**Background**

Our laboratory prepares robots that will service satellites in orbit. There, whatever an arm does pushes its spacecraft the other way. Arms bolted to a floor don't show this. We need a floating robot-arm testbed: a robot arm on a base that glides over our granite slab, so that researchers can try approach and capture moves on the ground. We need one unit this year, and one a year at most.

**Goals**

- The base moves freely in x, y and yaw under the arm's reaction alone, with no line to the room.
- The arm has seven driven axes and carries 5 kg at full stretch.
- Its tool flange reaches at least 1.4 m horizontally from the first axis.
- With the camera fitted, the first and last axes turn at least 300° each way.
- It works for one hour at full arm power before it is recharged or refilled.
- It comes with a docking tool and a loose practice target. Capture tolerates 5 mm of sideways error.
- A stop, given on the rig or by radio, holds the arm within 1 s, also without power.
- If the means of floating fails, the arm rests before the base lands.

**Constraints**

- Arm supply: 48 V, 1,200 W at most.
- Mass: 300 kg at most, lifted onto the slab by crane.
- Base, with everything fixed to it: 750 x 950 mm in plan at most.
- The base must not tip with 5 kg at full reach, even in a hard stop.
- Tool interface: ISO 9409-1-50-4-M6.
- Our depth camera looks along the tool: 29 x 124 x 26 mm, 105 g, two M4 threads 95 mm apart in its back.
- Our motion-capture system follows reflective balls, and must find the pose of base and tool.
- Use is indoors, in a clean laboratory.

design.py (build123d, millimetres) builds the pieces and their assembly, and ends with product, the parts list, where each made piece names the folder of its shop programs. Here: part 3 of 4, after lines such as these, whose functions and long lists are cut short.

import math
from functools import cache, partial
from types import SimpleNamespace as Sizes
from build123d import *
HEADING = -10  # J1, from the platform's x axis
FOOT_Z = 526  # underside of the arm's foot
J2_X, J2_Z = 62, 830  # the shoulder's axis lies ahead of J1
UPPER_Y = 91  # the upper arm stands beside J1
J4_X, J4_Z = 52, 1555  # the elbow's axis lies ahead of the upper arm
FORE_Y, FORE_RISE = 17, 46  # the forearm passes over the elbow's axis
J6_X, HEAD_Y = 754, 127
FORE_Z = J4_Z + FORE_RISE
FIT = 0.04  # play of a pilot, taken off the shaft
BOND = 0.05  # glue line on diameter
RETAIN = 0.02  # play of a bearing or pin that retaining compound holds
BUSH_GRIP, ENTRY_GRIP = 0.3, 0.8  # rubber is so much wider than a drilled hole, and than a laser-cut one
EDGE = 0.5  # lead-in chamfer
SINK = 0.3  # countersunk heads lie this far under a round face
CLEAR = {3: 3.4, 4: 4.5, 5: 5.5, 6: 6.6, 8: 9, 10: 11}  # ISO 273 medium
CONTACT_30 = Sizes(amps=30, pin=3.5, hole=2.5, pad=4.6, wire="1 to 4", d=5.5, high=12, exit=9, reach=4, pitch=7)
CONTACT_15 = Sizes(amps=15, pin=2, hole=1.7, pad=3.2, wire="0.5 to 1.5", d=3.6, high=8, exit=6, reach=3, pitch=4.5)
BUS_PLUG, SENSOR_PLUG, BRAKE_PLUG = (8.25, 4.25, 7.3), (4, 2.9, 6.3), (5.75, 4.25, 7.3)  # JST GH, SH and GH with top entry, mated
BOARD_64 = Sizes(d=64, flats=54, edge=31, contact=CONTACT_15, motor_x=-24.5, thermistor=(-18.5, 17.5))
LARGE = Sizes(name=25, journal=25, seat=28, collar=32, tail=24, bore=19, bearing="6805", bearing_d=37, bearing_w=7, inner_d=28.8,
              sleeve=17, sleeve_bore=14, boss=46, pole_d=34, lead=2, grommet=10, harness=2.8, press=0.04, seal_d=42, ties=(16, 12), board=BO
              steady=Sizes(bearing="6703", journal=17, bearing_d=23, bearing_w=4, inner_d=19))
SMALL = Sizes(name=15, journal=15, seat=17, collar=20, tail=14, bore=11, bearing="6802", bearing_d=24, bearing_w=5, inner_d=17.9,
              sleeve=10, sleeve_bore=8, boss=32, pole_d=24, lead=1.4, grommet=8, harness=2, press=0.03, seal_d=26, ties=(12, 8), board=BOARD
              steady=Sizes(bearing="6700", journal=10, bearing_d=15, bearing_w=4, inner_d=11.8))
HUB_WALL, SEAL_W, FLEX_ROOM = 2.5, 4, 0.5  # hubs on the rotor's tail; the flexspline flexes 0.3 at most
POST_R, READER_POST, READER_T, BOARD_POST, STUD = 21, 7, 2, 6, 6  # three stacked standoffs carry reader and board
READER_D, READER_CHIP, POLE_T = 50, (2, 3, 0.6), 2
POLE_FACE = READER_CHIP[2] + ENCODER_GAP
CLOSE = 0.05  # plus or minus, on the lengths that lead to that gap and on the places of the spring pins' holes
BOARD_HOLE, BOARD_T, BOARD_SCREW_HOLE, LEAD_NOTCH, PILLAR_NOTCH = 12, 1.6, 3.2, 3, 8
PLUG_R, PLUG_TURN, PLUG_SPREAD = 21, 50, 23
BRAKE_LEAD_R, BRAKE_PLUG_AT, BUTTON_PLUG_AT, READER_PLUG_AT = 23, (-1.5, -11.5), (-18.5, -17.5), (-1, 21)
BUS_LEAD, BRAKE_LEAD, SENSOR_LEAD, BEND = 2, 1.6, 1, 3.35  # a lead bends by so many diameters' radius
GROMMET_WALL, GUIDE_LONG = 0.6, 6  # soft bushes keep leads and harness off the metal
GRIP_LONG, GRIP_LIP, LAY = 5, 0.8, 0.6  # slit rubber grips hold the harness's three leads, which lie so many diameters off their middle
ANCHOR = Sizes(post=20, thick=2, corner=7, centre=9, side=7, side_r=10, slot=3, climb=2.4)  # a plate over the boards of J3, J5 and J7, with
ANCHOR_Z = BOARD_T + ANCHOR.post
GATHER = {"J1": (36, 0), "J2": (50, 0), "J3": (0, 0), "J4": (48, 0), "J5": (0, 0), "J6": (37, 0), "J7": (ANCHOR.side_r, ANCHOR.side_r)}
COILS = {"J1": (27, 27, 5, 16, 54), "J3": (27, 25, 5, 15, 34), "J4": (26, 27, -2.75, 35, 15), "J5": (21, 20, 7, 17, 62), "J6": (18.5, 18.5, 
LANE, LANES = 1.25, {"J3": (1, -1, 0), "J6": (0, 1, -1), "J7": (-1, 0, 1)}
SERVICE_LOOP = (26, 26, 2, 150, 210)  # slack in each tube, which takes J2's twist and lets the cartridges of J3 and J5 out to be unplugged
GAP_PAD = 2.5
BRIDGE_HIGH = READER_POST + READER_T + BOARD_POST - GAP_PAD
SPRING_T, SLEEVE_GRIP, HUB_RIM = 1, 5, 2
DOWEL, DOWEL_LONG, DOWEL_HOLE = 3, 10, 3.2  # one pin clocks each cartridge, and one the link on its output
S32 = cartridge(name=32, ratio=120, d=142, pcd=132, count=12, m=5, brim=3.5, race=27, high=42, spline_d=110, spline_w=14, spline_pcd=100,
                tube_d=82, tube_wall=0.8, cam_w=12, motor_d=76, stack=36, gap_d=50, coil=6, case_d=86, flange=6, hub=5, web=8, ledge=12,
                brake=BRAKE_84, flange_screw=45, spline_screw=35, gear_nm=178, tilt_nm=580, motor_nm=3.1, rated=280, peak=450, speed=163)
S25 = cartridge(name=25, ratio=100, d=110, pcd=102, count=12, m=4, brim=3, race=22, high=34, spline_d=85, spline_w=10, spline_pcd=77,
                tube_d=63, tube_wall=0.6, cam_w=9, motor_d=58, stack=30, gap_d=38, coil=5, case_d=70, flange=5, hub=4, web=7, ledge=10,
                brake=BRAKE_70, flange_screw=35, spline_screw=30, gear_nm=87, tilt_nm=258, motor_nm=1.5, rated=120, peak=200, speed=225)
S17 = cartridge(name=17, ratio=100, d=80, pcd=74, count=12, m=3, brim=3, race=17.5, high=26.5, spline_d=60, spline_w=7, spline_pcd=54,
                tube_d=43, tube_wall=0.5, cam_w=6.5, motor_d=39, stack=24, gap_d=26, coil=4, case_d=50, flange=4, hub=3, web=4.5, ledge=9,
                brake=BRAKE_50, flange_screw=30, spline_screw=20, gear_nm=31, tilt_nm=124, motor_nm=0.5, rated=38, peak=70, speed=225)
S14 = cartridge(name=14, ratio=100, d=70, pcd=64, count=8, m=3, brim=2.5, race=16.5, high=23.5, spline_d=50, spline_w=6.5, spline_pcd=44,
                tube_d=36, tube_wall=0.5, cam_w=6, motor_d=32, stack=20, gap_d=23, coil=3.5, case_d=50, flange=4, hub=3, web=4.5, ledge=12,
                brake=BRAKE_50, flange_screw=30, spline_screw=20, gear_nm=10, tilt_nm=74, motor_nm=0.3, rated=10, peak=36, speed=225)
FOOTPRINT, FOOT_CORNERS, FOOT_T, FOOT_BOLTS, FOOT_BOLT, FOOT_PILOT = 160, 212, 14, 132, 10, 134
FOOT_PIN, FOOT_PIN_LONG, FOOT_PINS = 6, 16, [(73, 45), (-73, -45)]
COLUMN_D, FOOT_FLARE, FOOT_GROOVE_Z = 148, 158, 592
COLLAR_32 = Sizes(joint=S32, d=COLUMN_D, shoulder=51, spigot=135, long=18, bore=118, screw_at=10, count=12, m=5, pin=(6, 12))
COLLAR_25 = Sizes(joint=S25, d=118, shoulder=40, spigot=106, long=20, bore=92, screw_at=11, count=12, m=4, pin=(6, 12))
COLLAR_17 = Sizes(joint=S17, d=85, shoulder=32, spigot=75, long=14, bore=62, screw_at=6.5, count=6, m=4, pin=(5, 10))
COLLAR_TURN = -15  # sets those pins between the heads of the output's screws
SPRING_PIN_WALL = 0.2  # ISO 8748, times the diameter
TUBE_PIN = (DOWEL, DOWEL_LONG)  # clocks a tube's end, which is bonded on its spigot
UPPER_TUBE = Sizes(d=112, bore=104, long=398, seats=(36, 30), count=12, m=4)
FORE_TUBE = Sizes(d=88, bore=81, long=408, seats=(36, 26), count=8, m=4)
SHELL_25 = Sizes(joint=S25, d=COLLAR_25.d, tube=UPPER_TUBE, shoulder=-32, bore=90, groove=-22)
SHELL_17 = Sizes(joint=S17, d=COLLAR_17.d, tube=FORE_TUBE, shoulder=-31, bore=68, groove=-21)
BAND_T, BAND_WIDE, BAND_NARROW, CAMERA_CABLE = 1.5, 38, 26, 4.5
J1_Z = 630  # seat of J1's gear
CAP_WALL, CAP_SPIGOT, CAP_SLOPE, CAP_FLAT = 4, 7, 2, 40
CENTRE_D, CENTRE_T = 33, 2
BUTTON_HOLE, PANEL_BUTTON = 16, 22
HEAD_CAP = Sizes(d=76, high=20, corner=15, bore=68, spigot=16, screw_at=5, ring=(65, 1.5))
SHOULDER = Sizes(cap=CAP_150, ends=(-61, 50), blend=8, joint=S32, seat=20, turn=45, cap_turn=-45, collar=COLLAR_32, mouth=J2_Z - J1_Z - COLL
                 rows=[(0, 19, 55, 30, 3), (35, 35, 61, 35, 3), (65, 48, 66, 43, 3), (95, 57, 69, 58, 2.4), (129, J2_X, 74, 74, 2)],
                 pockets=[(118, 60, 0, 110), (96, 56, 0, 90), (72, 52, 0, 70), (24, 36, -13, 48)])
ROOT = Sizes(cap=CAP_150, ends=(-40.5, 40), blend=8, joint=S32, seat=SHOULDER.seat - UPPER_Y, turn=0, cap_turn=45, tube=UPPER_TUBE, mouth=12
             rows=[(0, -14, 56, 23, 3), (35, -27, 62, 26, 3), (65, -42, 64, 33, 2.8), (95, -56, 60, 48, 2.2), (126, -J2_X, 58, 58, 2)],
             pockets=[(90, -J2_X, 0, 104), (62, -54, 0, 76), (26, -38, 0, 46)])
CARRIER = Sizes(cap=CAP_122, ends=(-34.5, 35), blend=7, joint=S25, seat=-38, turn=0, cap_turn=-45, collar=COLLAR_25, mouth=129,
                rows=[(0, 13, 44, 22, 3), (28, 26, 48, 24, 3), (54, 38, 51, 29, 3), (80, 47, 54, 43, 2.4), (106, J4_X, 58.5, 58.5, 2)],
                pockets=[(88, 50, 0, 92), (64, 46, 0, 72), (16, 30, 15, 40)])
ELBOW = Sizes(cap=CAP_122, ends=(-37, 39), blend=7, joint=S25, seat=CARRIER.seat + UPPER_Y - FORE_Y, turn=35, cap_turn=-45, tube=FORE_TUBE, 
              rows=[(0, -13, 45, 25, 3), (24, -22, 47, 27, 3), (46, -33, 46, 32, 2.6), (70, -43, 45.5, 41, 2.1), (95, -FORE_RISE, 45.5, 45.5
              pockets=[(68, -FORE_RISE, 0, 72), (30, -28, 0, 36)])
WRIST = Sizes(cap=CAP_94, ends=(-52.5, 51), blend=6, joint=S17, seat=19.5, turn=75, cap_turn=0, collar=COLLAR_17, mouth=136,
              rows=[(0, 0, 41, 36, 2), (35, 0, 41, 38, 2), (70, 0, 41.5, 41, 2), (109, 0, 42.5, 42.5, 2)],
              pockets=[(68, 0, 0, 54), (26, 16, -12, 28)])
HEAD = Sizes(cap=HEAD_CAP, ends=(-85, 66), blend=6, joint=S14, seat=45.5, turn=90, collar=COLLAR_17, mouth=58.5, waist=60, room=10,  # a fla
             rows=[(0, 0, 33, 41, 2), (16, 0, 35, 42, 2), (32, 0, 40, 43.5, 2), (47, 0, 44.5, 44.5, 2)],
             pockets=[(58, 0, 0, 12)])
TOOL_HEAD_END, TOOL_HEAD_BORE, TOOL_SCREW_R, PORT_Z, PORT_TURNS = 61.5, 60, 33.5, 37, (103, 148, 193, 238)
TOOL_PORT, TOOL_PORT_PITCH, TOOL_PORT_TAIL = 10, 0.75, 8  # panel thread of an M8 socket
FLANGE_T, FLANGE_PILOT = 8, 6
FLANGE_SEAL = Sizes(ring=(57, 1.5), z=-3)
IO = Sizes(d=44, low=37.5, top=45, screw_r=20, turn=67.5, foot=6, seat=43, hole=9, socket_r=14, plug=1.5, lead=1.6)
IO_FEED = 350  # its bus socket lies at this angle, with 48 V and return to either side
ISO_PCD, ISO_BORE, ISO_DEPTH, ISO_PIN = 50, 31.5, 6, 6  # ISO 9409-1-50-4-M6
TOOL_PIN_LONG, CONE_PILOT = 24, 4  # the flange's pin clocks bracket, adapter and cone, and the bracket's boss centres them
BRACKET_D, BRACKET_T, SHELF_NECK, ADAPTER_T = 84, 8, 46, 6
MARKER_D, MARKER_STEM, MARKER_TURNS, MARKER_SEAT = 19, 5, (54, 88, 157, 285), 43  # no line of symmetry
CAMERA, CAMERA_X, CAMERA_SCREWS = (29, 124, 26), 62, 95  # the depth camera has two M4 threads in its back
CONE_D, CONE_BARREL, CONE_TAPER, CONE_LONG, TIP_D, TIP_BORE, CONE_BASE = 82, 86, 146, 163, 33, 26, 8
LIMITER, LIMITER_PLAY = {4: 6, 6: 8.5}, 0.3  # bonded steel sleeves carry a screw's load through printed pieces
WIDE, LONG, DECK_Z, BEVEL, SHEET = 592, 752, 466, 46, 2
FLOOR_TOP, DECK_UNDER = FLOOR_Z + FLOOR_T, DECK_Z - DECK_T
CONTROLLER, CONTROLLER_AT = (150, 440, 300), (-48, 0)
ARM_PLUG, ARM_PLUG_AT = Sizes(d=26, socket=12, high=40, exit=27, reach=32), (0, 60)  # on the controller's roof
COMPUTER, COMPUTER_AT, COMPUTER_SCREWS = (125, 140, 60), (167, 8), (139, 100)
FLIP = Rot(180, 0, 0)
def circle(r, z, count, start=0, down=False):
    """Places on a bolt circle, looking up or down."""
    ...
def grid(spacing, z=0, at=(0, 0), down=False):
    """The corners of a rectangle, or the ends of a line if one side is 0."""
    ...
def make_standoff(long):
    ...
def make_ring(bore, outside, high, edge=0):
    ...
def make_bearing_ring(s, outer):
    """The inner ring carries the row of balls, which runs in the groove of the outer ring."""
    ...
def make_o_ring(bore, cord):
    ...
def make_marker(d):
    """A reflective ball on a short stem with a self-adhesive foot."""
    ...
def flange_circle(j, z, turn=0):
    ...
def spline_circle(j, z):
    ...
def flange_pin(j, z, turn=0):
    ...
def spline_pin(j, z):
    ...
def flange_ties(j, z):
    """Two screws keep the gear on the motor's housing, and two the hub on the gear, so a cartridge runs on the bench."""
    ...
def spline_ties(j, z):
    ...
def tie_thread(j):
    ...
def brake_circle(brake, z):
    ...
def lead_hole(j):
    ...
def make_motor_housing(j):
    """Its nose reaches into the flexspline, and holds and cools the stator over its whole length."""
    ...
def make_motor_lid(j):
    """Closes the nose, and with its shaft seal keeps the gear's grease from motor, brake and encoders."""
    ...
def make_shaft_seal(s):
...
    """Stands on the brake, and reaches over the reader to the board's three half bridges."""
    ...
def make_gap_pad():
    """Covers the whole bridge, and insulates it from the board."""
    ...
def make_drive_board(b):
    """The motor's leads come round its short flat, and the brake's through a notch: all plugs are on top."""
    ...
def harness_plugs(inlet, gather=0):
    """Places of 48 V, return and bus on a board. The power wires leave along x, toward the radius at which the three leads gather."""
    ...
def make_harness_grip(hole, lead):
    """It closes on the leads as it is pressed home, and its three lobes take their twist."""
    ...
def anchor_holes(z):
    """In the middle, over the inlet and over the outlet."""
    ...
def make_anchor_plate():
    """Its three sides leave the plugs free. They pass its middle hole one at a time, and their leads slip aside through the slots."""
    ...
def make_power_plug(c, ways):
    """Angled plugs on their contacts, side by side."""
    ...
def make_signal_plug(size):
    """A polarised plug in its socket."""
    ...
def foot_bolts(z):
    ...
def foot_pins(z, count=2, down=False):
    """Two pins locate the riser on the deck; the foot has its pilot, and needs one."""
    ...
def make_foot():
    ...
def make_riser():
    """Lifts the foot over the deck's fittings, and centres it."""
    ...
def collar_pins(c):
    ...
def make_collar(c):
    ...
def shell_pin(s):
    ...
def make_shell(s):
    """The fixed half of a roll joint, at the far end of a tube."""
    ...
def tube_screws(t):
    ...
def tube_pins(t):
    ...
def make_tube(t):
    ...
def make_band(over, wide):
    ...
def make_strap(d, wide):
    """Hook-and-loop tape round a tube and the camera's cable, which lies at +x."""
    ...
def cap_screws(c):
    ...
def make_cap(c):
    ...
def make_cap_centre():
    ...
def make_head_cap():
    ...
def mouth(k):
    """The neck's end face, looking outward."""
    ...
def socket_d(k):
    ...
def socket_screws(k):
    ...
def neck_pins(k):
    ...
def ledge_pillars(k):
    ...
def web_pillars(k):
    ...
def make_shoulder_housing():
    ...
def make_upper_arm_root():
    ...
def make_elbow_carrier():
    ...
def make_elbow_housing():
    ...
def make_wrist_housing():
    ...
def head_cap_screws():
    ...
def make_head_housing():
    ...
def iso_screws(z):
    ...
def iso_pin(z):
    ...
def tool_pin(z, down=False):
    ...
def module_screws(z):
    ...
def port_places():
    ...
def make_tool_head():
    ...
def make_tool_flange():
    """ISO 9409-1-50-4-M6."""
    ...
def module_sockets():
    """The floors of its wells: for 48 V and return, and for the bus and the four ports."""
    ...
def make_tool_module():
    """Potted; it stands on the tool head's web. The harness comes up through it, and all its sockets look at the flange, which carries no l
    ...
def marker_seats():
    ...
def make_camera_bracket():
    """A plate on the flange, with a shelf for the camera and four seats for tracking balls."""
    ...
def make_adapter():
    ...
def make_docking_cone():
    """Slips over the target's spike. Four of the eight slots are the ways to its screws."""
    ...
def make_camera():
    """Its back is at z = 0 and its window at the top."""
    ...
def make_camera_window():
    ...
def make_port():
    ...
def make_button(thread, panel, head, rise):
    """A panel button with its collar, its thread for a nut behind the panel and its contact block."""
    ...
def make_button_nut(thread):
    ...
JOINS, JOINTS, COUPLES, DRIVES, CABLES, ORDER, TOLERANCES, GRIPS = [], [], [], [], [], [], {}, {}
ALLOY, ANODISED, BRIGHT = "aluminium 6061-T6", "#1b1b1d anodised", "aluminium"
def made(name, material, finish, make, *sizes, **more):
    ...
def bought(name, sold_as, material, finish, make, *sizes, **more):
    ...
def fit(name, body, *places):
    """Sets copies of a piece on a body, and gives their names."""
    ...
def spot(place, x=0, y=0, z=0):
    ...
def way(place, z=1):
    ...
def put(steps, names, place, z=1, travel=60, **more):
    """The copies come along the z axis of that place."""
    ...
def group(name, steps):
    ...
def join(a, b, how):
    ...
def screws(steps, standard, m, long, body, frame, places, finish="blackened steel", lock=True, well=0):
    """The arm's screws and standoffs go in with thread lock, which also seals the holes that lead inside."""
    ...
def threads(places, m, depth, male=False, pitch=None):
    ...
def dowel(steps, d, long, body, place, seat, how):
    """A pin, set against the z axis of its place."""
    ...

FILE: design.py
def cross_pins(steps, size, body, frame, places, seat):
    """Coiled pins spring into holes that are drilled apart, so pieces change over without reaming. To part these the pins are driven on inward, and drop free."""
    d, long = size
    name = bought(f"Spring pin {d}x{long}", f"coiled spring pin ISO 8748 {d} x {long}, heavy duty", "spring steel", "blackened steel",
                  make_ring, d * (1 - 2 * SPRING_PIN_WALL), d, long, d / 15)
    for place in places:
        join(put(steps, fit(name, body, frame * place * Pos(0, 0, -long - SINK)), frame * place, travel=long + 2), seat, "press")


def grommet(steps, d, long, body, mouth_of_hole, seat):
    name = bought(f"Grommet {d}x{long}", f"slit cable bush for a {d} mm hole, {long} long", "silicone", "black rubber", make_ring, d - 2 * GROMMET_WALL, d + BUSH_GRIP, long)
    join(put(steps, fit(name, body, mouth_of_hole * Pos(0, 0, -long)), mouth_of_hole, travel=long + 3), seat, "press")


def limiters(steps, m, long, frame, places, seat, body="tool"):
    name = bought(f"Compression limiter M{m}", f"compression limiter {CLEAR[m]} x {LIMITER[m]} x {long}", "mild steel S235", "zinc steel", make_ring, CLEAR[m], LIMITER[m], long, 0.2)
    join(put(steps, fit(name, body, *[frame * place for place in places]), frame, travel=long + 2), seat, "glue")


def toleranced(name, features, datums=()):
    sheet = TOLERANCES.setdefault(name, {"general": "ISO 2768-mK", "features": []})
    sheet["features"] += [f for f in features if f not in sheet["features"]]
    sheet.update({"datums": datums} if datums else {})


def fits(name, *rounds, about=Pos()):
    """Close sizes of a piece: diameter, height and band of faces about a z axis."""
    toleranced(name, [{"at": spot(about, 0, d / 2, z), "size": size} for d, z, size in rounds])


def lengths(name, datum, *faces):
    """Flat faces, each by a diameter and a height, that are held closely from the first."""
    toleranced(name, [{"at": [d / 2, 0, z], "place": CLOSE} for d, z in faces], [[datum[0] / 2, 0, datum[1]]])


def pin_places(name, places, *datums):
    """Holes for spring pins, held closely from the face that seats and the one that centres."""
    toleranced(name, [{"at": spot(place, z=-2), "size": "H12", "position": 2 * CLOSE} for place in places], datums)


def standoffs(steps, long, body, places):
    stud = STUD - 0.5 * (long < 7)
    name = bought(f"Standoff M3x{long:g}", f"male-female hexagon standoff M3 x {long:g} + {stud:g}, 5.5 across flats, brass", "brass", "brass", make_standoff, long,
                  threads=threads([Pos()], 3, stud, male=True) + threads([Pos(0, 0, long)], 3, min(long - 0.4, 7)))
    put(steps, fit(name, body, *places), places[0], travel=10)


def rounding(corners, least, radius=0):
    """Points and legs of a line of corners (body, point, sweep), and how far before each corner its bend starts:
    by the least radius, and then by that radius or by its sweep, as far as the legs allow."""
    points = [Vector(*c[1]) for c in corners]
    legs, backs = [b - a for a, b in zip(points, points[1:])], [0] * len(points)
    halves = [0, *(math.tan(math.radians(u.get_angle(v)) / 2) for u, v in zip(legs, legs[1:])), 0]
    for wanted in ([least * half for half in halves], [max(radius * half, c[2]) for half, c in zip(halves, corners)]):
        more = [max(want - back, 0) for want, back in zip(wanted, backs)]
        room = [min(1, max(leg.length - backs[k] - backs[k + 1], 0) / max(more[k] + more[k + 1], 1e-6)) for k, leg in enumerate(legs)]
        backs = [0, *(backs[k] + more[k] * min(room[k - 1], room[k]) for k in range(1, len(legs))), 0]
    return points, legs, backs


def cable(d, finish, *corners, radius=0):
    bodies, (points, legs, backs) = [c[0] for c in corners], rounding(corners, BEND * d, radius)
    through = [(bodies[0], points[0], legs[0])]
    for k in range(1, len(legs)):
        for sign, leg in ((-1, legs[k - 1]), (1, legs[k])):
            point = points[k] + leg.normalized() * sign * backs[k]
            if (point - through[-1][1]).length > 1 and (point - points[-1]).length > 1:
                through.append((bodies[k], point, leg))
    through.append((bodies[-1], points[-1], legs[-1]))
    CABLES.append({"d": d, "finish": finish, "through": [[body, [round(v, 2) for v in point], [round(v, 4) for v in leg.normalized()]] for body, point, leg in through]})


def coil(body, frame, size, end, lanes=()):
    """Corners from the axis into a coil round it, which runs out at that angle."""
    first, last, turns, start, stop = size
    count, step = round(4 * abs(turns)), math.copysign(90, turns)
    corners = on(body, frame, (0, 0, start))
    for k in range(count + 1):
        r = first + (last - first) * k / count
        corners += on(body, frame, polar(math.sqrt(2) * r, end + step * (k - count - 0.5), start + (stop - start) * k / count), sweep=1.2 * r, lanes=lanes)
    return corners


def anchor_hole(name, inlet):
    """Diameter and mouth of the anchor plate's hole that grips the harness at this side of a board, if one does."""
    gather = GATHER[name][not inlet]
    if gather == ANCHOR.side_r:
        return ANCHOR.side, anchor_holes(ANCHOR_Z)[2 - inlet] * FLIP
    return (ANCHOR.centre, anchor_holes(ANCHOR_Z)[0] * FLIP) if inlet and not gather else None

def board_end(joint, inlet):
    """An end of the harness: each lead's tail from its plug, the height at which it joins the others, and the grip behind them."""
    c, gather, anchor = CONTACT_30 if inlet else joint.j.shaft.board.contact, GATHER[joint.name][not inlet], anchor_hole(joint.name, inlet)
    (*power, bus), turn, climb = harness_plugs(inlet, gather), PLUG_TURN if inlet else -PLUG_TURN, ANCHOR.climb if anchor else 0
    tails = [[spot(plug, c.reach, 0, c.exit)] for plug in power] + [[spot(bus, z=BUS_PLUG[2] + rise) for rise in (0, BEND * BUS_LEAD - climb / 2)]]
    grip = [(joint.name + " anchor", *anchor)] if anchor else [] if inlet else [(joint.name + " board", BOARD_HOLE, Pos(0, 0, BOARD_T))]
    return Sizes(body=joint.fixed, frame=joint.top, tails=tails, heights=[tail[-1][2] + up for tail, up in zip(tails, (0, 0, climb))],
                 corners=on(joint.fixed, joint.top, *[polar(r, turn, BOARD_T + c.exit) for r in (PLUG_R, gather)]),
                 grips=[(seat, hole, joint.top * place) for seat, hole, place in grip])


def harness(d, start, end, *between, grips=(), bus_side=1):
    """48 V, its return, and one lead with the bus pair and both stop lines, side by side from one end to the other. Each grip is turned to take them."""
    corners = [*start.corners, *between, *(end.corners[::-1] if end else [])]
    points, legs, backs = rounding(corners, (BEND + LAY) * d)
    legs = [leg.normalized() for leg in legs]
    turned = lambda vector, about, turn: vector.rotate(Axis((0, 0, 0), about), turn)
    across = lambda e: (Vector(spot(e.frame, *e.tails[0][0])) - Vector(spot(e.frame, *e.tails[1][0]))).normalized()
    sides = [across(start)]
    for u, v in zip(legs, legs[1:]):
        mitre = (u + v).normalized()
        sides.append(sides[-1] - mitre * 2 * sides[-1].dot(mitre))
    hand = bus_side * math.copysign(1, legs[0].cross(sides[0]).dot(Vector(way(start.frame))))
    twist = math.degrees(math.atan2(sides[-1].cross(across(end)).dot(legs[-1]), sides[-1].dot(across(end)))) if end else 0
    swept = [sum(c[2] for c in corners[:k + 1]) for k in range(len(corners))]  # the coil takes up that twist

    def aside(k, turn):
        return turned(sides[k], legs[k], hand * turn + twist * swept[k] / max(swept[-1], 1)) * LAY * d

    for n, (size, colour, turn) in enumerate(((d, "red", -30), (d, "black", -150), (BUS_LEAD, "green", 90))):
        line = []
        for k, (u, v) in enumerate(zip(legs, legs[1:])):
            body, _, _, *lanes = corners[k + 1]
            side = u.cross(u.cross(v)).normalized() * lanes[n] * LANE * d if lanes else aside(k, turn)
            ahead = -side.dot(u + v) / u.dot(u + v)
            line.append((body, points[k + 1] + side + u * ahead, backs[k + 1] + ahead))
        tail = lambda e, corner: on(e.body, e.frame, *e.tails[n], (*spot(e.frame.inverse(), *corner[1])[:2], e.heights[n]))
        last = tail(end, line[-1])[::-1] if end else [line[-1], (corners[-1][0], points[-1] + aside(len(legs) - 1, turn), 0)]
        cable(size, colour + " plastic", *tail(start, line[0]), *line[1:-1], *last)
    for seat, hole, place in [*start.grips, *grips, *(end.grips if end else [])]:
        at = place.position
        k = min(range(len(legs)), key=lambda k: (points[k] - at).length + (points[k + 1] - at).length - (points[k + 1] - points[k]).length)
        GRIPS.setdefault(seat, []).append((hole, d, place * Rot(0, 0, math.degrees(math.atan2(*[aside(k, 90).dot(axis) for axis in (Plane(place).y_dir, Plane(place).x_dir)])))))


def fit_grips(steps, key, body, seat):
    for hole, lead, place in GRIPS.get(key, []):
        name = bought(f"Harness grip {hole}x{lead:g}", f"slit strain-relief bush for a {hole} mm hole, gripping {lead:g} + {lead:g} + {BUS_LEAD} mm", "silicone", "black rubber",
                      make_harness_grip, hole, lead)
        join(put(steps, fit(name, body, place), place, travel=GRIP_LONG + 3), seat, "press")


def on(body, frame, *points, sweep=0, lanes=()):
    return [(body, spot(frame, *point), sweep, *lanes) for point in points]


def polar(r, turn, z):
    return r * math.cos(math.radians(turn)), r * math.sin(math.radians(turn)), z


def build_joint(name, j, fixed, output, case, load, moves, axis, limits):
    """One cartridge: case and load are the frames of its fixed and its turning side."""
    s, b, n, rotor, steps = j.shaft, j.brake, j.name, name + " rotor", []
    gear = f"strain wave reducer, high-torque hat unit {n}, {j.ratio} to 1, {j.gear_nm} N m, with crossed roller bearing {j.d} mm for a tilting moment of {j.tilt_nm} N m"
    motor = f"frameless torque motor {j.motor_d} x {j.stack}, 48 V, {j.motor_nm} N m, with thermistor"
    brake = f"spring-applied hollow brake {b.torque} N m, 48 V, {b.d} x {b.long}, with splined hub"
    encoder = f"absolute magnetic encoder, two pole rings and reader, 20 bit, with stacking header, shaft {s.tail}"

    def bearing(size, z, inner_body, outer_body):
        sold = f"sealed ball bearing {size.bearing}-2RS, {size.journal} x {size.bearing_d} x {size.bearing_w}"
        return [fit(bought(f"Bearing {size.bearing} {ring} ring", sold, "bearing steel", "steel", make_bearing_ring, size, ring == "outer"), body, case * Pos(0, 0, z))[0]
                for ring, body in (("inner", inner_body), ("outer", outer_body))]

    housing = fit(made(f"Motor housing {n}", ALLOY, BRIGHT, make_motor_housing, j), fixed, case)
    steps.append({"put": housing})
    rear = put(steps, bearing(s, j.floor - s.bearing_w, rotor, fixed), case)
    grommet(steps, s.grommet, j.grommet_long, fixed, case * lead_hole(j) * Pos(0, 0, -EDGE), housing)
    stack = case * Pos(0, 0, j.stack_top - j.stack / 2)
    stator = fit(bought(f"Stator {n}", motor, "laminated silicon steel", "steel", make_stator, j), fixed, stack)
    winding = fit(bought(f"Stator winding {n}", motor, "copper", "copper", make_winding, j), fixed, stack)
    magnet = fit(bought(f"Rotor magnet {n}", motor, "steel ring with neodymium magnets", "nickel", make_rotor_magnet, j), rotor, stack)
    put(steps, stator + winding + magnet, case)
    shaft = put(steps, fit(made(f"Rotor shaft {n}", "alloy steel 42CrMo4", "blackened steel", make_rotor_shaft, j), rotor, case), case, travel=100)
    lid = put(steps, fit(made(f"Motor lid {n}", ALLOY, BRIGHT, make_motor_lid, j), fixed, case), case)
    seal = put(steps, fit(bought(f"Rotor lip seal {s.collar}", f"radial shaft seal {s.collar} x {s.seal_d} x {SEAL_W}", "rubber NBR", "black rubber", make_shaft_seal, s),
                          fixed, case * Pos(0, 0, j.lid)), case)
    cam = fit(bought(f"Wave generator {n}", gear, "bearing steel", "bright steel", make_wave_generator, j), rotor, case)
    spline = fit(bought(f"Circular spline {n}", gear, "ductile iron", "grey steel", make_circular_spline, j, threads=threads(spline_ties(j, j.high), 3, j.spline_w)), output, load)
    put(steps, fit(bought(f"Flexspline {n}", gear, "alloy steel", "bright steel", make_flexspline, j), fixed, case) + cam + spline
        + fit(bought(f"Crossed roller outer ring {n}", gear, "bearing steel", "steel", make_outer_race, j, threads=threads(flange_ties(j, j.brim), 3, tie_thread(j))), fixed, case)
        + fit(bought(f"Crossed roller inner ring {n}", gear, "bearing steel", "steel", make_inner_race, j,
                     threads=threads(spline_circle(j, j.high - j.spline_w), j.m, race_thread(j))), output, load)
        + fit(bought(f"Output lip seal {n}", gear, "rubber NBR", "black rubber", make_output_seal, j), fixed, case), case)
    screws(steps, "ISO10642", 3, s.ties[0], fixed, case, flange_ties(j, -j.flange))
    # Wave generator, brake hub and front bearing are pressed on while the shaft's other end stands on the anvil, so no ball takes the force.
    back = case * Pos(0, 0, j.rear)
    brake_hub = fit(bought(f"Brake hub {b.d}", brake, "steel C45", "blackened steel", make_brake_hub, b), rotor, back)
    put(steps, brake_hub + fit(bought(f"Brake disc {b.d}", brake, "steel with linings", "black plastic", make_brake_disc, b), rotor, back)
        + fit(bought(f"Brake body {b.d}", brake, "mild steel S235", "zinc steel", make_brake_body, b, threads=threads(brake_threads(b), 3, STUD + 1)), fixed, back)
        + fit(bought(f"Brake coil {b.d}", brake, "copper", "copper", make_brake_coil, b), fixed, back)
        + fit(bought(f"Brake armature ring {b.d}", brake, "mild steel S235", "grey steel", make_brake_ring, b), fixed, back), case, -1)
    screws(steps, "ISO4762", 3, b.long + 5, fixed, back, brake_circle(b, -b.long))
    front = put(steps, bearing(s, j.front, rotor, output), case)
    put(steps, fit(bought(f"Wave spring {s.bearing_d}", f"wave spring washer for bearing {s.bearing}, 2.5 free, {SPRING_T} fitted", "spring steel", "blackened steel",
                          make_ring, s.bearing_d - 4, s.bearing_d - 0.6, SPRING_T), output, load * Pos(0, 0, j.front + s.bearing_w)), case)
    hub = put(steps, fit(made(f"Output hub {n}", ALLOY, BRIGHT, make_output_hub, j), output, load), case)
    screws(steps, "ISO10642", 3, s.ties[1], output, load, spline_ties(j, j.face))
    sleeve = put(steps, fit(made(f"Cable sleeve {n}", ALLOY, BRIGHT, make_cable_sleeve, j), output, load), case, -1, 130)
    grommet(steps, s.sleeve_bore, GUIDE_LONG, output, load * Pos(0, 0, j.sleeve_top + 1), sleeve)
    dowel(steps, DOWEL, DOWEL_LONG, output, load * spline_pin(j, j.high)[0], hub, "glue")
    dowel(steps, DOWEL, DOWEL_LONG, fixed, case * flange_pin(j, 0)[0] * FLIP, housing, "glue")
    carrier = put(steps, fit(made(f"Encoder hub {s.tail}", ALLOY, BRIGHT, make_encoder_hub, s), rotor, case * Pos(0, 0, j.steady)), case, -1)
    steady = put(steps, bearing(s.steady, j.steady, output, rotor), case, -1)
    standoffs(steps, READER_POST, fixed, [case * place for place in circle(POST_R, j.brake_back, 3, down=True)])
    # Both rings go on proud, with wet adhesive. The reader, with a setting foil as thick as the gap over its chips, pushes them along
    # their plain seats until it lies on its standoffs; when the adhesive has cured, the foil is drawn out to the side.
    poles = case * Pos(0, 0, j.reader + POLE_FACE)
    rotor_ring = fit(bought(f"Rotor pole ring {s.pole_d}", encoder, "bonded magnet", "dark grey plastic", make_rotor_pole_ring, s), rotor, poles)
    output_ring = fit(bought(f"Output pole ring {s.sleeve}", encoder, "bonded magnet", "dark grey plastic", make_ring, *pole_tracks(s)[1], POLE_T), output, poles)
    put(steps, rotor_ring + output_ring + fit(bought(f"Encoder reader {s.pole_d}", encoder, "FR4", "green plastic", make_reader, s), fixed, case * Pos(0, 0, j.reader) * FLIP), case, -1)
    standoffs(steps, BOARD_POST, fixed, [case * place for place in circle(POST_R, j.reader - READER_T, 3, down=True)])
    if s is LARGE:
        foot = case * Pos(0, 0, j.brake_back) * FLIP
        bridge = put(steps, fit(made("Heat bridge", ALLOY, BRIGHT, make_heat_bridge), fixed, foot), foot, travel=20)
        screws(steps, "ISO10642", 3, 16, fixed, foot, bridge_screws(BRIDGE_HIGH))
        pad = bought("Gap pad", f"self-adhesive thermal gap pad, 6 W/m K, 3 free, {GAP_PAD} fitted", "silicone", "#8fa6c8 rubber", make_gap_pad)
        join(put(steps, fit(pad, fixed, foot), foot, travel=20), bridge, "glue")
    # The bearings' inner rings are a light press, js5, and are drawn at their nominal size
    for a, other, how in ((stator + lid, housing, "glue"), (seal, lid, "press"), (magnet + carrier, shaft, "glue"), (cam + brake_hub, shaft, "press"),
                          (rotor_ring + steady[1:], carrier, "glue"), (steady[:1], sleeve, "press"), (output_ring, sleeve, "glue"), (sleeve, hub, "glue"),
                          (rear[:1] + front[:1], shaft, "press"), (rear[1:], housing, "glue")):
        join(a, other, how)
    fits(f"Motor housing {n}", (j.pilot, -j.flange / 2, "h7"), (2 * j.brim_r - FIT, 0.35, "h7"), (s.bearing_d + RETAIN, j.floor - s.bearing_w / 2, "H7"), (j.motor_d + BOND, 0, "H7"))
    fits(f"Motor lid {n}", (j.motor_d, j.lid + 1.5, "h7"), (s.seal_d, j.lid + 1.5, "H8"))
    fits(f"Rotor shaft {n}", (s.journal, j.floor - s.bearing_w / 2, "js5"), (s.journal, j.front + s.bearing_w / 2, "js5"), (s.tail, j.rear - 3, "js5"),
         (s.seat, j.cam + j.cam_w / 2, "js5"), (s.seat, 0, "h6"), (s.collar, j.lid + 1.5, "h8"))
    fits(f"Encoder hub {s.tail}", (s.steady.bearing_d + RETAIN, 2, "H6"), (s.tail + RETAIN, s.steady.bearing_w + 3, "H6"), (s.tail + 2 * HUB_WALL, 2, "h6"))
    fits(f"Cable sleeve {n}", (s.sleeve, j.steady + 2, "js5"))
    fits(f"Output hub {n}", (s.boss - FIT, j.face + 2, "h7"), (s.bearing_d, j.front + s.bearing_w / 2, "H7"), (j.spline_d, j.high - 0.7, "H7"),
         (s.sleeve + BOND, j.sleeve_top - 2, "H7"))
    lengths(f"Motor housing {n}", (j.pilot - 2, 0), (j.case_d - 3, j.rear), (s.bearing_d - 2, j.floor - s.bearing_w))
    lengths(f"Rotor shaft {n}", (s.journal + 1, j.floor), (s.tail - 1.5, j.tail_end))
    lengths(f"Encoder hub {s.tail}", (s.tail - 0.5, s.steady.bearing_w + 1), (s.tail + 3, 0))
    lengths(f"Output hub {n}", (j.spline_d - 1, j.high), (s.sleeve - 1, j.sleeve_top))
    lengths(f"Cable sleeve {n}", (s.sleeve - 1, j.sleeve_top), (s.sleeve - 1, j.sleeve_end))

    sense = round(Vector(*axis).dot(Vector(*way(case)))) * (1 if moves == output else -1)
    JOINTS.append({"name": name, "type": "hinge", "on": fixed if moves == output else output, "moves": moves, "at": spot(case), "axis": axis, "range": limits})
    JOINTS.append({"name": rotor, "type": "hinge", "on": fixed, "moves": rotor, "at": spot(case), "axis": way(case)})
    # The flexspline stands, so the rotor turns once more than the gear's ratio.
    COUPLES.append({"follows": rotor, "drive": name, "ratio": sense * (j.ratio + 1), "between": cam + spline, "unit": True})
    # Rated is the motor's torque through the gear, within the gear's limit for the average load; peak is the gear's limit for starts and stops.
    DRIVES.append({"joint": name, "by": stator + magnet, "rated": j.rated, "peak": j.peak, "speed": j.speed, "brake": True})

    # The motor's leads run back along the case and round the board's edge; x, y and z are the board's.
    top, pcb, c = case * Pos(0, 0, j.board) * FLIP, s.board, s.board.contact
    run = j.case_d / 2 + 1 + s.lead
    past = max(run, pcb.edge + s.lead)

    def motor_lead(y, spread, high):
        return [(2 - j.motor_d / 2, y, j.board - j.lead_z), (-run, y, j.board - j.lead_z), (-run, y, j.board - j.brake_back), (-past, spread, -2), (-past, spread, high)]

    def into(at, plug, d):
        return [(*at, BOARD_T + plug[2] + rise) for rise in (BEND * d, 0)]

    for k, colour in ((1, "red"), (0, "yellow"), (-1, "blue")):  # three phases
        y, z = k * c.pitch, BOARD_T + c.exit
        cable(s.lead, colour + " plastic", *on(fixed, top, *motor_lead(k * (s.lead + 0.1) - SENSOR_LEAD / 2, y, z), (pcb.motor_x - c.reach, y, z)))
    end = into(pcb.thermistor, SENSOR_PLUG, SENSOR_LEAD)
    cable(SENSOR_LEAD, "white plastic", *on(fixed, top, *motor_lead(1.5 * s.lead + 0.2, c.pitch + 2, end[0][2]), *end))  # the thermistor's pair
    end = into(BRAKE_PLUG_AT, BRAKE_PLUG, BRAKE_LEAD)
    cable(BRAKE_LEAD, "grey plastic", *on(fixed, top, (0, -BRAKE_LEAD_R, j.board - j.brake_back), (0, -BRAKE_LEAD_R, end[0][2]), *end))  # the brake's pair
    return Sizes(name=name, j=j, fixed=fixed, output=output, case=case, load=load, top=top, unit=group(name + " cartridge", steps))


def signal_plug(name, sold_as, size):
    return bought(name, sold_as, "PA6", "#e8e4d8 plastic", make_signal_plug, size)


def bus_plug():
    return signal_plug("Bus plug", "JST GHR-04V-S in BM04B-GHS-TBT, latching, 50 V 1 A", BUS_PLUG)


def mount(steps, joint):
    """The cartridge goes onto its ledge, and its drive board from behind onto the reader's header."""
    j, body, case, top, pcb = joint.j, joint.fixed, joint.case, joint.top, joint.j.shaft.board
    put(steps, joint.unit, case, travel=140)
    screws(steps, "ISO4762", j.m, j.flange_screw, body, case, flange_circle(j, j.race))
    board = fit(made(f"Drive board {pcb.d}", "FR4", "green", make_drive_board, pcb), body, top)
    parts = [{"put": board}]

    def plugs(name, places, side=1):  # the socket comes soldered to the board and the plug is pushed on later
        join(put(parts, fit(name, body, *[top * place for place in places]), top, side, 20), board, "solder")

    def power(c):
        return bought(f"Power plug {c.amps} A", f"angled latching single-pole plug and board contact {c.pin} mm, 60 V {c.amps} A, for {c.wire} mm2, keyed: pin for plus and socket for return",
                      "PA6", "black plastic", make_power_plug, c, 1)

    inlet, outlet, c = *map(harness_plugs, (True, False), GATHER[joint.name]), pcb.contact
    plugs(power(CONTACT_30), inlet[:2])
    plugs(power(c), outlet[:2])
    plugs(bought(f"Motor plug {c.amps} A", f"angled latching keyed three-pole plug and board socket, contacts {c.pin} mm, 60 V {c.amps} A, for {c.wire} mm2", "PA6", "black plastic", make_power_plug, c, 3),
          [Pos(pcb.motor_x, 0, BOARD_T) * Rot(0, 0, 180)])
    plugs(bus_plug(), [inlet[2], outlet[2]])
    plugs(signal_plug("Brake plug", "JST GHR-02V-S in BM02B-GHS-TBT, 50 V 1 A", BRAKE_PLUG), [Pos(*BRAKE_PLUG_AT, BOARD_T)])
    plugs(signal_plug("Sensor plug", "JST SHR-02V-S in BM02B-SRSS-TB, 50 V 1 A", SENSOR_PLUG),
          [Pos(*at, BOARD_T) * Rot(0, 0, 90) for at in [pcb.thermistor] + [BUTTON_PLUG_AT] * (pcb is BOARD_64)])
    plugs(signal_plug("Reader connector", f"stacking header and socket, 2 x 3 ways at 1.27 mm, {BOARD_POST} mm mated", (3.4, 4.2, BOARD_POST)), [Pos(*READER_PLUG_AT) * FLIP], -1)
    put(steps, group(joint.name + " board", parts), top, travel=120)
    fit_grips(steps, joint.name + " board", body, board)
    heads = BOARD_T
    if anchor_hole(joint.name, True):
        heads = ANCHOR_Z + ANCHOR.thick
        standoffs(steps, ANCHOR.post, body, [top * place for place in circle(POST_R, BOARD_T, 3)])
        plate = fit(made("Anchor plate", "aluminium 5052-H32", BRIGHT, make_anchor_plate), body, top * Pos(0, 0, ANCHOR_Z))
        parts = [{"put": plate}]
        fit_grips(parts, joint.name + " anchor", body, plate)
        if anchor_hole(joint.name, False):  # the harness comes back from its coil, and turns in the middle hole
            grommet(parts, ANCHOR.centre, 2 * ANCHOR.thick, body, top * Pos(0, 0, heads + ANCHOR.thick / 2), plate)
        put(steps, group(joint.name + " anchor", parts), top, travel=100)
    screws(steps, "ISO7380", 3, 6, body, top, circle(POST_R, heads, 3), "steel")


def piece_of(names):
    return names[0].rsplit("-", 1)[0]


def bolt_output(steps, joint, names, seat=0):
    j = joint.j
    put(steps, names, joint.load, travel=80)
    screws(steps, "ISO4762", j.m, j.spline_screw, joint.output, joint.load, spline_circle(j, j.face + j.web))
    fits(piece_of(names), (j.shaft.boss, seat + j.face + j.web / 2, "H7"))


def band(steps, name, bore, wide, body, place, over):
    names = fit(made(name, "rubber EPDM", "#4b4b50 rubber", make_band, bore, wide), body, place)
    steps.append({"put": names, "in_place": "opened"})  # a closed ring, stretched on over the link's end
    join(names, over, "clamp")  # by its own tension, with no screw
    return names


def seat_on_collar(steps, k, frame, body, piece, names, long):
    c, collar = k.collar, f"Collar {k.collar.joint.name}"
    put(steps, names, frame * mouth(k), -1, 60)
    screws(steps, "ISO10642", c.m, long, body, frame, socket_screws(k))
    cross_pins(steps, c.pin, body, frame, neck_pins(k), piece)
    fits(collar, (c.spigot - FIT, c.shoulder + 2, "h6"))
    fits(piece_of(piece), (c.spigot, -2, "H7"), about=mouth(k))
    pin_places(collar, collar_pins(c), [0, c.spigot / 2 + 2, c.shoulder], [0, (c.spigot - FIT) / 2, c.shoulder + 2])
    pin_places(piece_of(piece), neck_pins(k), spot(mouth(k), 0, c.spigot / 2 + 2), spot(mouth(k), 0, c.spigot / 2, -2))


def close(steps, c, body, place, pillars, long):
    """Two pillars, and the cap with its O-ring and its orange centre."""
    standoffs(steps, long, body, pillars)
    cap = fit(made(f"Cap {c.d}", ALLOY, ANODISED, make_cap, c), body, place)
    ring = fit(o_ring(c), body, place * Pos(0, 0, -CAP_SPIGOT / 2))
    centre = fit(made("Cap centre", "acrylic", "#f07a22 plastic", make_cap_centre), body, place * Pos(0, 0, c.high - 1))
    join(centre, cap, "glue")
    parts = [{"put": cap}]
    put(parts, ring, place, -1, 10)
    put(parts, centre, place, 1, 10)
    put(steps, group(cap[0] + " closed", parts), place, travel=30)
    screws(steps, "ISO10642", 3, 8, body, place, circle(c.screw_r, cap_screws(c)[0].position.Z, 2), "steel")
    return centre


def o_ring(c):
    bore, cord = c.ring
    return bought(f"O-ring {bore}", f"ORING {bore}x{cord}", "rubber NBR", "black rubber", make_o_ring, bore, cord)


def close_knuckle(steps, k, frame, body, joint):
    """The cap's pillars stand on the ledge, on the brake or on the web."""
    c = k.cap
    if body == joint.output:
        place, pillars = frame * Pos(0, 0, k.ends[1]) * Rot(0, 0, k.cap_turn), web_pillars(k)
    else:
        place = frame * Pos(0, 0, k.ends[0]) * Rot(0, 0, k.cap_turn) * FLIP
        pillars = circle(c.screw_r, k.seat + k.joint.brake_back, 2, k.cap_turn, down=True) if k is SHOULDER else ledge_pillars(k)
    pillars = [frame * pillar for pillar in pillars]
    return close(steps, c, body, place, pillars, round(-(place.inverse() * pillars[0]).position.Z + c.high - CAP_WALL, 1))


def marker(steps, d, body, place, seat):
    names = fit(bought(f"Tracking ball {d:.0f}", f"reflective marker {d} mm on a self-adhesive foot", "ABS", "#d8dce0 plastic", make_marker, d), body, place)
    join(put(steps, names, place, travel=20), seat, "glue")


def panel_button(steps, name, sold_as, finish, body, place, thread, panel_t, head, rise):
    pitch = 1.5 if thread > 16 else 1
    put(steps, fit(bought(name, sold_as, "PA6", finish, make_button, thread, panel_t, head, rise, threads=threads([Pos()], thread, panel_t + 8, True, pitch)), body, place), place)
    panel_nut(steps, body, place * Pos(0, 0, -panel_t), thread)


def panel_nut(steps, body, place, thread):
    pitch = 1.5 if thread > 16 else 1
    name = bought(f"Panel nut M{thread}", f"panel nut M{thread} x {pitch}", "brass", "nickel", make_button_nut, thread, threads=threads([Pos(0, 0, 4)], thread, 4, pitch=pitch))
    put(steps, fit(name, body, place * FLIP), place, -1, 1.7 * thread)


def arm_frame(origin, x, z):
    return Rot(0, 0, HEADING) * Location(Plane(origin, x_dir=x, z_dir=z))


def under_mouth(k, frame):
    """The frame of the roll joint whose collar sits in that neck."""
    return frame * mouth(k) * Pos(0, 0, k.collar.shoulder) * FLIP * Rot(0, 0, -COLLAR_TURN)


def lay_harness(joints, shoulder, root, carrier, elbow, wrist, head, tool):
    """It runs from board to board through the sleeves: fine-stranded FEP wire of 2.5 mm2 as far as J5's fuse, then of 1 mm2. Each length is made up
    with its plugs, which pass a sleeve one at a time, the bus plug first; the slit bushes and grips go in after them. No plug takes pull or twist,
    and a coil draws out far enough for its grip to be pressed into the neck before that goes on its collar."""
    j1, j2, j3, j4, j5, j6, j7 = joints
    thick, thin, inlet, outlet = LARGE.harness, SMALL.harness, partial(board_end, inlet=True), partial(board_end, inlet=False)

    def neck_grip(name, k, frame):
        """In the mouth of the neck's last hole."""
        d, y, z, _ = k.pockets[-1]
        return name, d, frame * Pos(k.pockets[-2][3], y, z) * Rot(0, 90, 0)

    def neck_coil(joint, k, frame, x):
        """Out of the sleeve, round the joint's axis, on a tangent to the neck's last hole, and along that as far as x."""
        inward, size, (_, y, z, _) = frame * mouth(k) * FLIP, COILS[joint.name], k.pockets[-1]
        u, v, _ = spot(inward.inverse() * frame, 0, y, z)
        end = math.degrees(math.atan2(v, u) - math.acos(min(1, size[1] / math.hypot(u, v))))
        return [*coil(joint.output, inward, size, end, LANES.get(joint.name, ())), *on(joint.output, inward, (u, v, size[4])), *on(joint.output, frame, (x, y, z))]

    def tube_loop(body, frame):
        return coil(body, frame, SERVICE_LOOP, 0) + on(body, frame, (0, 0, SERVICE_LOOP[4]))

    def beside(joint, z, frame):
        """Over the place where a board's inlet gathers, at that height of the housing."""
        return on(joint.fixed, frame, (*spot(frame.inverse(), *inlet(joint).corners[1][1])[:2], z))

    feed = FLOOR_TOP + CONTROLLER[2] + ARM_PLUG.exit
    harness(thick, inlet(j1), None, *beside(j1, feed, Pos()), *on("platform", Pos(*ARM_PLUG_AT, feed), (0, -ARM_PLUG.reach - 20, 0), (0, -ARM_PLUG.reach, 0)))
    harness(thick, outlet(j1), inlet(j2), *neck_coil(j1, SHOULDER, shoulder, 46), grips=[neck_grip("Shoulder housing", SHOULDER, shoulder)], bus_side=-1)
    harness(thick, outlet(j2), inlet(j3), *on("upper arm", root, (0, 0, 3), (42, -38, 0), (84, -40, 0), (130, -J2_X, 0)), *tube_loop("upper arm", root * mouth(ROOT)))
    harness(thick, outlet(j3), outlet(j4), *neck_coil(j3, CARRIER, carrier, 40), *coil("elbow", carrier, COILS["J4"], 90)[::-1],
            grips=[neck_grip("Elbow carrier", CARRIER, carrier)], bus_side=-1)
    harness(thick, inlet(j4), inlet(j5), *beside(j4, 0, elbow), *on("forearm", elbow, *[(x, ELBOW.pockets[-1][1], 0) for x in (58, 84)], (112, -FORE_RISE, 0)),
            *tube_loop("forearm", elbow * mouth(ELBOW)), grips=[neck_grip("Elbow housing", ELBOW, elbow)])
    harness(thin, outlet(j5), inlet(j6), *neck_coil(j5, WRIST, wrist, 34), grips=[neck_grip("Wrist housing", WRIST, wrist)], bus_side=-1)
    past, over = (BOARD_64.flats + thin) / 2, ANCHOR_Z + GRIP_LONG + (BEND + LAY) * thin  # between the board and the wall; over the anchor plate
    harness(thin, outlet(j6), inlet(j7), *coil("head", head * mouth(HEAD) * FLIP, COILS["J6"], 45, LANES["J6"]), *on("head", head, (past, 0, -math.sqrt(2) * COILS["J6"][1])),
            *on("head", j7.top, (0, past, over), polar(ANCHOR.side_r, PLUG_TURN, over)))
    (power, (bus, *ports)), top = module_sockets(), IO.top + IO.plug
    arch = lambda well, lead: [(*spot(well)[:2], top + rise) for rise in (0, BEND * lead)]
    module = Sizes(body="tool", frame=tool, tails=[arch(well, thin) for well in (*power, bus)], heights=[top + BEND * thin] * 3,
                   corners=on("tool", tool, *[polar(r, IO_FEED, top + BEND * thin) for r in (IO.socket_r, 0)]), grips=[("Tool module", IO.hole, tool * Pos(0, 0, IO.top))])
    harness(thin, outlet(j7), module, *on("head", j7.top, polar(ANCHOR.side_r, -PLUG_TURN, COILS["J7"][4])), *coil("head", j7.top, COILS["J7"], -100, LANES["J7"])[::-1])
    tail = HEAD_CAP.d / 2 - TOOL_PORT_TAIL
    for turn, well in zip(PORT_TURNS, ports):
        rise = [polar(tail - BEND * IO.lead, turn, z) for z in (PORT_Z, top + BEND * IO.lead)]
        cable(IO.lead, "grey plastic", *on("tool", tool, polar(tail, turn, PORT_Z), *rise, *arch(well, IO.lead)[::-1]))
    # The hand-guiding button's pair winds down the wall outside J7's coil, with slack to lift the cap.
    button, wall = spot(j7.top.inverse() * head, z=HEAD.ends[0] - HEAD_CAP.high + 1.7 * BUTTON_HOLE)[2], HEAD_CAP.bore / 2 - SENSOR_LEAD
    cable(SENSOR_LEAD, "grey plastic", *on("head", j7.top, (0, 0, button), (0, 0, button - 5), polar(21, 60, 62), polar(25, 45, 58.5),
                                           *[polar(wall, 20 - 25 * k, 57 - 6 * k) for k in range(7)], *[(*BUTTON_PLUG_AT, BOARD_T + SENSOR_PLUG[2] + rise) for rise in (7, 0)]))

def build_arm(steps):
    arm, across, up, down = Rot(0, 0, HEADING), (0, 1, 0), (0, 0, 1), (0, 0, -1)
    shoulder, root = arm_frame((J2_X, 0, J2_Z), down, across), arm_frame((J2_X, UPPER_Y, J2_Z), up, across)
    carrier, elbow = arm_frame((J4_X, UPPER_Y, J4_Z), down, across), arm_frame((J4_X, FORE_Y, J4_Z), (1, 0, 0), across)
    wrist, head = arm_frame((J6_X, FORE_Y, FORE_Z), (-1, 0, 0), across), arm_frame((J6_X, HEAD_Y, FORE_Z), (0, -1, 0), down)
    upper, fore = root * mouth(ROOT), elbow * mouth(ELBOW)
    seat = lambda k, frame: frame * Pos(0, 0, k.seat) * Rot(0, 0, k.turn)
    tool = arm_frame((J6_X, HEAD_Y, FORE_Z - HEAD.seat), (1, 0, 0), down)
    pitch = way(shoulder)
    j1 = build_joint("J1", S32, "platform", "shoulder", Pos(0, 0, J1_Z), under_mouth(SHOULDER, shoulder), "shoulder", [0, 0, 1], [-360 - HEADING, 360 - HEADING])
    j2 = build_joint("J2", S32, "shoulder", "upper arm", seat(SHOULDER, shoulder), seat(ROOT, root), "upper arm", pitch, [-70, 180])
    j3 = build_joint("J3", S25, "upper arm", "elbow", upper * Pos(0, 0, UPPER_TUBE.long - SHELL_25.shoulder), under_mouth(CARRIER, carrier), "elbow", way(upper), [-360, 360])
    j4 = build_joint("J4", S25, "forearm", "elbow", seat(ELBOW, elbow), seat(CARRIER, carrier), "forearm", pitch, [-70 - 90, 180 - 90])
    j5 = build_joint("J5", S17, "forearm", "wrist", fore * Pos(0, 0, FORE_TUBE.long - SHELL_17.shoulder), under_mouth(WRIST, wrist), "wrist", way(fore), [-360, 360])
    j6 = build_joint("J6", S17, "wrist", "head", seat(WRIST, wrist), under_mouth(HEAD, head), "head", pitch, [-360 - 90, 360 - 90])
    j7 = build_joint("J7", S14, "head", "tool", seat(HEAD, head), tool, "tool", way(tool), [-360, 360])
    lay_harness((j1, j2, j3, j4, j5, j6, j7), shoulder, root, carrier, elbow, wrist, head, tool)

    def housed(name, make, frame, joint, *sizes):
        piece = fit(made(name, ALLOY, ANODISED, make, *sizes), joint.fixed, frame)
        parts = [{"put": piece}]
        mount(parts, joint)
        fit_grips(parts, name, joint.fixed, piece)
        fits(name, (joint.j.d, round((frame.inverse() * joint.case).position.Z, 3), "H8"))
        return piece, group(name + " with drive", parts)

    def collar(c, joint):
        bolt_output(steps, joint, fit(made(f"Collar {c.joint.name}", ALLOY, ANODISED, make_collar, c), joint.output, joint.load))

    def neck_band(name, k, frame, body, piece):
        band(steps, name, socket_d(k), k.mouth - k.rows[-1][0], body, frame * mouth(k) * FLIP, piece)

    def link(name, k, neck, frame, shell, joint):
        """Retaining compound fills the play of both spigots, and carries the load."""
        t = k.tube
        tube = put(steps, fit(made(name, ALLOY, ANODISED, make_tube, t), joint.fixed, frame), frame)
        cross_pins(steps, TUBE_PIN, joint.fixed, frame, tube_pins(t)[:1], neck)
        screws(steps, "ISO10642", t.m, 10, joint.fixed, frame, tube_screws(t)[0])
        piece, unit = housed(f"Shell {shell.joint.name}", make_shell, joint.case, joint, shell)
        put(steps, unit, frame, travel=80)
        cross_pins(steps, TUBE_PIN, joint.fixed, frame, tube_pins(t)[1:], piece)
        screws(steps, "ISO10642", t.m, 10, joint.fixed, frame, tube_screws(t)[1])
        join(neck + piece, tube, "glue")
        fits(name, (t.bore, 4, "H8"), (t.bore, t.long - 4, "H8"))
        fits(piece_of(neck), (t.bore - BOND, 4, "h7"), about=mouth(k))
        fits(piece_of(piece), (t.bore - BOND, shell.shoulder - 4, "h7"))
        seat, spigot_r = t.bore / 2 + 1.3, (t.bore - BOND) / 2
        pin_places(name, tube_pins(t), [0, seat, 0], [0, t.bore / 2, 4])
        toleranced(name, [{"at": [0, seat, t.long], "place": CLOSE}])
        pin_places(piece_of(neck), neck_pins(k), spot(mouth(k), 0, seat), spot(mouth(k), 0, spigot_r, 4))
        pin_places(piece_of(piece), shell_pin(shell), [0, seat, shell.shoulder], [0, spigot_r, shell.shoulder - 4])
        return tube

    for place in foot_pins(DECK_Z - FOOT_PIN_LONG / 2):  # pins of m6 in holes of H7, shut in by the piece above
        dowel(steps, FOOT_PIN, FOOT_PIN_LONG, "platform", place, ["Deck-1"], "press")
    riser = put(steps, fit(made("Riser", ALLOY, ANODISED, make_riser), "platform", Pos(0, 0, DECK_Z)), Pos())
    dowel(steps, FOOT_PIN, FOOT_PIN_LONG, "platform", foot_pins(FOOT_Z - FOOT_PIN_LONG / 2)[0], riser, "press")
    foot, unit = housed("Foot", make_foot, j1.case, j1)
    put(steps, unit, Pos())
    screws(steps, "ISO4762", FOOT_BOLT, 90, "platform", Pos(), foot_bolts(FOOT_Z + FOOT_T))
    collar(COLLAR_32, j1)
    piece, unit = housed("Shoulder housing", make_shoulder_housing, shoulder, j2)
    seat_on_collar(steps, SHOULDER, shoulder, "shoulder", piece, unit, 12)
    neck_band("Shoulder band", SHOULDER, shoulder, "shoulder", piece)
    piece = fit(made("Upper arm root", ALLOY, ANODISED, make_upper_arm_root), "upper arm", root)
    bolt_output(steps, j2, piece, ROOT.seat)
    upper_tube = link("Upper arm tube", ROOT, piece, upper, SHELL_25, j3)
    for z in (0, UPPER_TUBE.long - BAND_WIDE):
        band(steps, "Upper arm band", UPPER_TUBE.d, BAND_WIDE, "upper arm", upper * Pos(0, 0, z), upper_tube)
    collar(COLLAR_25, j3)
    piece = fit(made("Elbow carrier", ALLOY, ANODISED, make_elbow_carrier), "elbow", carrier)
    parts = [{"put": piece}]
    fit_grips(parts, "Elbow carrier", "elbow", piece)
    seat_on_collar(steps, CARRIER, carrier, "elbow", piece, group("carrier with grip", parts), 10)
    fits("Elbow carrier", (LARGE.boss, CARRIER.seat + S25.face + S25.web / 2, "H7"))
    neck_band("Elbow band", CARRIER, carrier, "elbow", piece)
    piece, unit = housed("Elbow housing", make_elbow_housing, elbow, j4)
    put(steps, unit, elbow, -1, 80)
    screws(steps, "ISO4762", S25.m, S25.spline_screw, "elbow", j4.load, spline_circle(S25, S25.face + S25.web))
    fore_tube = link("Forearm tube", ELBOW, piece, fore, SHELL_17, j5)
    band(steps, "Forearm band", FORE_TUBE.d, BAND_WIDE, "forearm", fore, fore_tube)
    far_band = band(steps, "Narrow forearm band", FORE_TUBE.d, BAND_NARROW, "forearm", fore * Pos(0, 0, FORE_TUBE.long - BAND_NARROW), fore_tube)
    collar(COLLAR_17, j5)
    piece, unit = housed("Wrist housing", make_wrist_housing, wrist, j6)
    seat_on_collar(steps, WRIST, wrist, "wrist", piece, unit, 10)
    neck_band("Wrist band", WRIST, wrist, "wrist", piece)
    collar(COLLAR_17, j6)
    piece, unit = housed("Head housing", make_head_housing, head, j7)
    seat_on_collar(steps, HEAD, head, "head", piece, unit, 12)

    for k, frame, body, joint in ((SHOULDER, shoulder, "shoulder", j2), (ROOT, root, "upper arm", j2), (CARRIER, carrier, "elbow", j4),
                                  (ELBOW, elbow, "forearm", j4), (WRIST, wrist, "wrist", j6)):
        centre = close_knuckle(steps, k, frame, body, joint)
        if k in (SHOULDER, ELBOW):
            marker(steps, MARKER_D, body, frame * Pos(0, 0, k.ends[0] - k.cap.high + 1 - CENTRE_T) * FLIP, centre)
    top = head * Pos(0, 0, HEAD.ends[0]) * FLIP
    parts = [{"put": fit(made("Head cap", ALLOY, ANODISED, make_head_cap), "head", top)}]
    put(parts, fit(o_ring(HEAD_CAP), "head", top * Pos(0, 0, 4 - HEAD_CAP.spigot)), top, -1, 10)
    panel_button(parts, "Hand-guiding button", "push button 16 mm, 24 V, flat head", "steel", "head", top * Pos(0, 0, HEAD_CAP.high), BUTTON_HOLE, 4, 13, 3.5)
    put(steps, group("head cap closed", parts), top)
    screws(steps, "ISO10642", 3, 8, "head", head, head_cap_screws())

    # the tool head, its flange and what the flange carries
    piece = fit(made("Tool head", ALLOY, ANODISED, make_tool_head), "tool", tool)
    bolt_output(steps, j7, piece)
    dowel(steps, DOWEL, DOWEL_LONG, "tool", tool * tool_pin(TOOL_HEAD_END - DOWEL_LONG / 2)[0], piece, "glue")
    port = bought("Tool port", "sealed M8 socket, 4 pins, panel thread M10 x 0.75, 30 V 3 A", "brass", "nickel", make_port,
                  threads=threads([Pos()], TOOL_PORT, TOOL_PORT_TAIL, True, TOOL_PORT_PITCH))
    for place in port_places():
        put(steps, fit(port, "tool", tool * place), tool * place, travel=16)
    # The module is screwed down and all seven plugs are pushed in from the open end; the flange only closes it.
    module = put(steps, fit(bought("Tool module", "potted I/O module with sunk sockets, bus bridge and converter, 48 V to 24 V 2 A", "aluminium", "black paint",
                                   make_tool_module, grams=25), "tool", tool), tool, travel=40)
    screws(steps, "ISO4762", 3, 16, "tool", tool, module_screws(IO.seat))
    fit_grips(steps, "Tool module", "tool", module)
    c = CONTACT_15
    straight = bought(f"Straight plug {c.amps} A", f"straight latching single-pole plug and socket {c.pin} mm, 60 V {c.amps} A, for {c.wire} mm2, keyed", "PA6", "black plastic",
                      make_ring, 0, c.d, c.high)
    for name, wells in zip((straight, bus_plug()), module_sockets()):
        join(put(steps, fit(name, "tool", *[tool * well for well in wells]), tool, travel=20), module, "press")
    flange = tool * Pos(0, 0, TOOL_HEAD_END)
    face = flange * Pos(0, 0, FLANGE_T)
    piece = fit(made("Tool flange", ALLOY, ANODISED, make_tool_flange), "tool", flange)
    parts = [{"put": piece}]
    put(parts, fit(o_ring(FLANGE_SEAL), "tool", flange * Pos(0, 0, FLANGE_SEAL.z)), tool, -1, 10)
    put(steps, group("flange with seal", parts), tool)
    screws(steps, "ISO10642", 3, 16, "tool", flange, circle(TOOL_SCREW_R, FLANGE_T, 6, 30))
    fits("Tool flange", (ISO_BORE, FLANGE_T - ISO_DEPTH / 2, "H7"))
    dowel(steps, ISO_PIN, TOOL_PIN_LONG, "tool", face * iso_pin(-ISO_DEPTH)[0], piece, "press")  # m6 in H7, shut in by the cone
    bracket = put(steps, fit(made("Camera bracket", "PA12", "#7d828c plastic", make_camera_bracket), "tool", face), tool)
    limiters(steps, 6, BRACKET_T, face, iso_screws(0), bracket)
    limiters(steps, 4, BRACKET_T, face, grid((0, CAMERA_SCREWS), 0, (CAMERA_X, 0)), bracket)
    put(steps, fit(made("Cone adapter", ALLOY, ANODISED, make_adapter), "tool", face * Pos(0, 0, BRACKET_T)), tool)
    cone = face * Pos(0, 0, BRACKET_T + ADAPTER_T)
    limiters(steps, 6, CONE_BASE, cone, iso_screws(0), put(steps, fit(made("Docking cone", "PA12", "#70757f plastic", make_docking_cone), "tool", cone), tool))
    screws(steps, "ISO4762", 6, 30, "tool", cone, iso_screws(CONE_BASE))
    camera, sold = face * Pos(CAMERA_X, 0, BRACKET_T), "stereo depth camera, USB 5 V 0.7 A"
    put(steps, fit(bought("Depth camera", sold, "aluminium", "aluminium", make_camera, grams=105, threads=threads(grid((0, CAMERA_SCREWS), down=True), 4, 6.5)), "tool", camera)
        + fit(bought("Camera window", sold, "glass", "black plastic", make_camera_window), "tool", camera), tool)
    screws(steps, "ISO7380", 4, 12, "tool", camera, grid((0, CAMERA_SCREWS), -BRACKET_T, down=True), "steel")
    for place in marker_seats():
        marker(steps, MARKER_D, "tool", face * place, bracket)

    # The camera's cable runs outside, under five straps. Its loops allow the docking moves; for whole turns it is unstrapped
    def strap(d, wide, body, place, over):
        name = bought(f"Strap {d:.0f}", f"hook-and-loop strap {wide} mm", "fabric", "#141416 fabric", make_strap, d, wide)
        names = fit(name, body, place)
        steps.append({"put": names, "in_place": "wound"})
        join(names, over, "tie")  # it closes on itself by its hooks
        return on(body, place, *[((d + CAMERA_CABLE) / 2 + 0.4, 0, z) for z in (wide + 12, -12)])

    along = lambda x, turn: arm_frame((x, FORE_Y, FORE_Z), down, (1, 0, 0)) * Rot(0, 0, turn)
    rising = lambda z: arm * Pos(0, UPPER_Y, z) * Rot(0, 0, -29)
    cable(CAMERA_CABLE, "black rubber", *on("tool", camera, (-CAMERA[0] / 2, -46, 10), (-34, -47, 10), (-74, -70, 4)), *on("head", arm, (745, 200, 1540), (690, 205, 1650)), *on("forearm", arm, (625, 95, 1640)),
          *strap(FORE_TUBE.d + 2 * BAND_T, BAND_NARROW, "forearm", along(J4_X + ELBOW.mouth + FORE_TUBE.long - BAND_NARROW, 100), far_band),
          *on("forearm", arm, (410, 62, 1580), (320, 48, 1556)), *strap(FORE_TUBE.d, 28, "forearm", along(208, 40), fore_tube),
          *on("forearm", arm, (160, 72, 1548), (212, 88, 1480)), *on("upper arm", arm, (264, 86, 1398), (195, 72, 1343), (92, 66, 1320)),
          *strap(UPPER_TUBE.d, 20, "upper arm", rising(1256), upper_tube), *strap(UPPER_TUBE.d, 20, "upper arm", rising(1016), upper_tube),
          *on("upper arm", arm, (84, 64, 941), (148, 48, 838)), *on("platform", arm, (182, 50, 750), (204, 52, 668), (172, 52, 638), (90, 72, 640), (10, 92, 652)),
          *strap(COLUMN_D, 15, "platform", Pos(0, 0, 602) * Rot(0, 0, 100), foot),
          *on("platform", Pos(), (-10, 104, 545), (40, 120, 490), (135, 120, 490), (135, COMPUTER_AT[1] + COMPUTER[1] / 2, 490)), radius=60)
    return spot(cone, z=CONE_LONG)
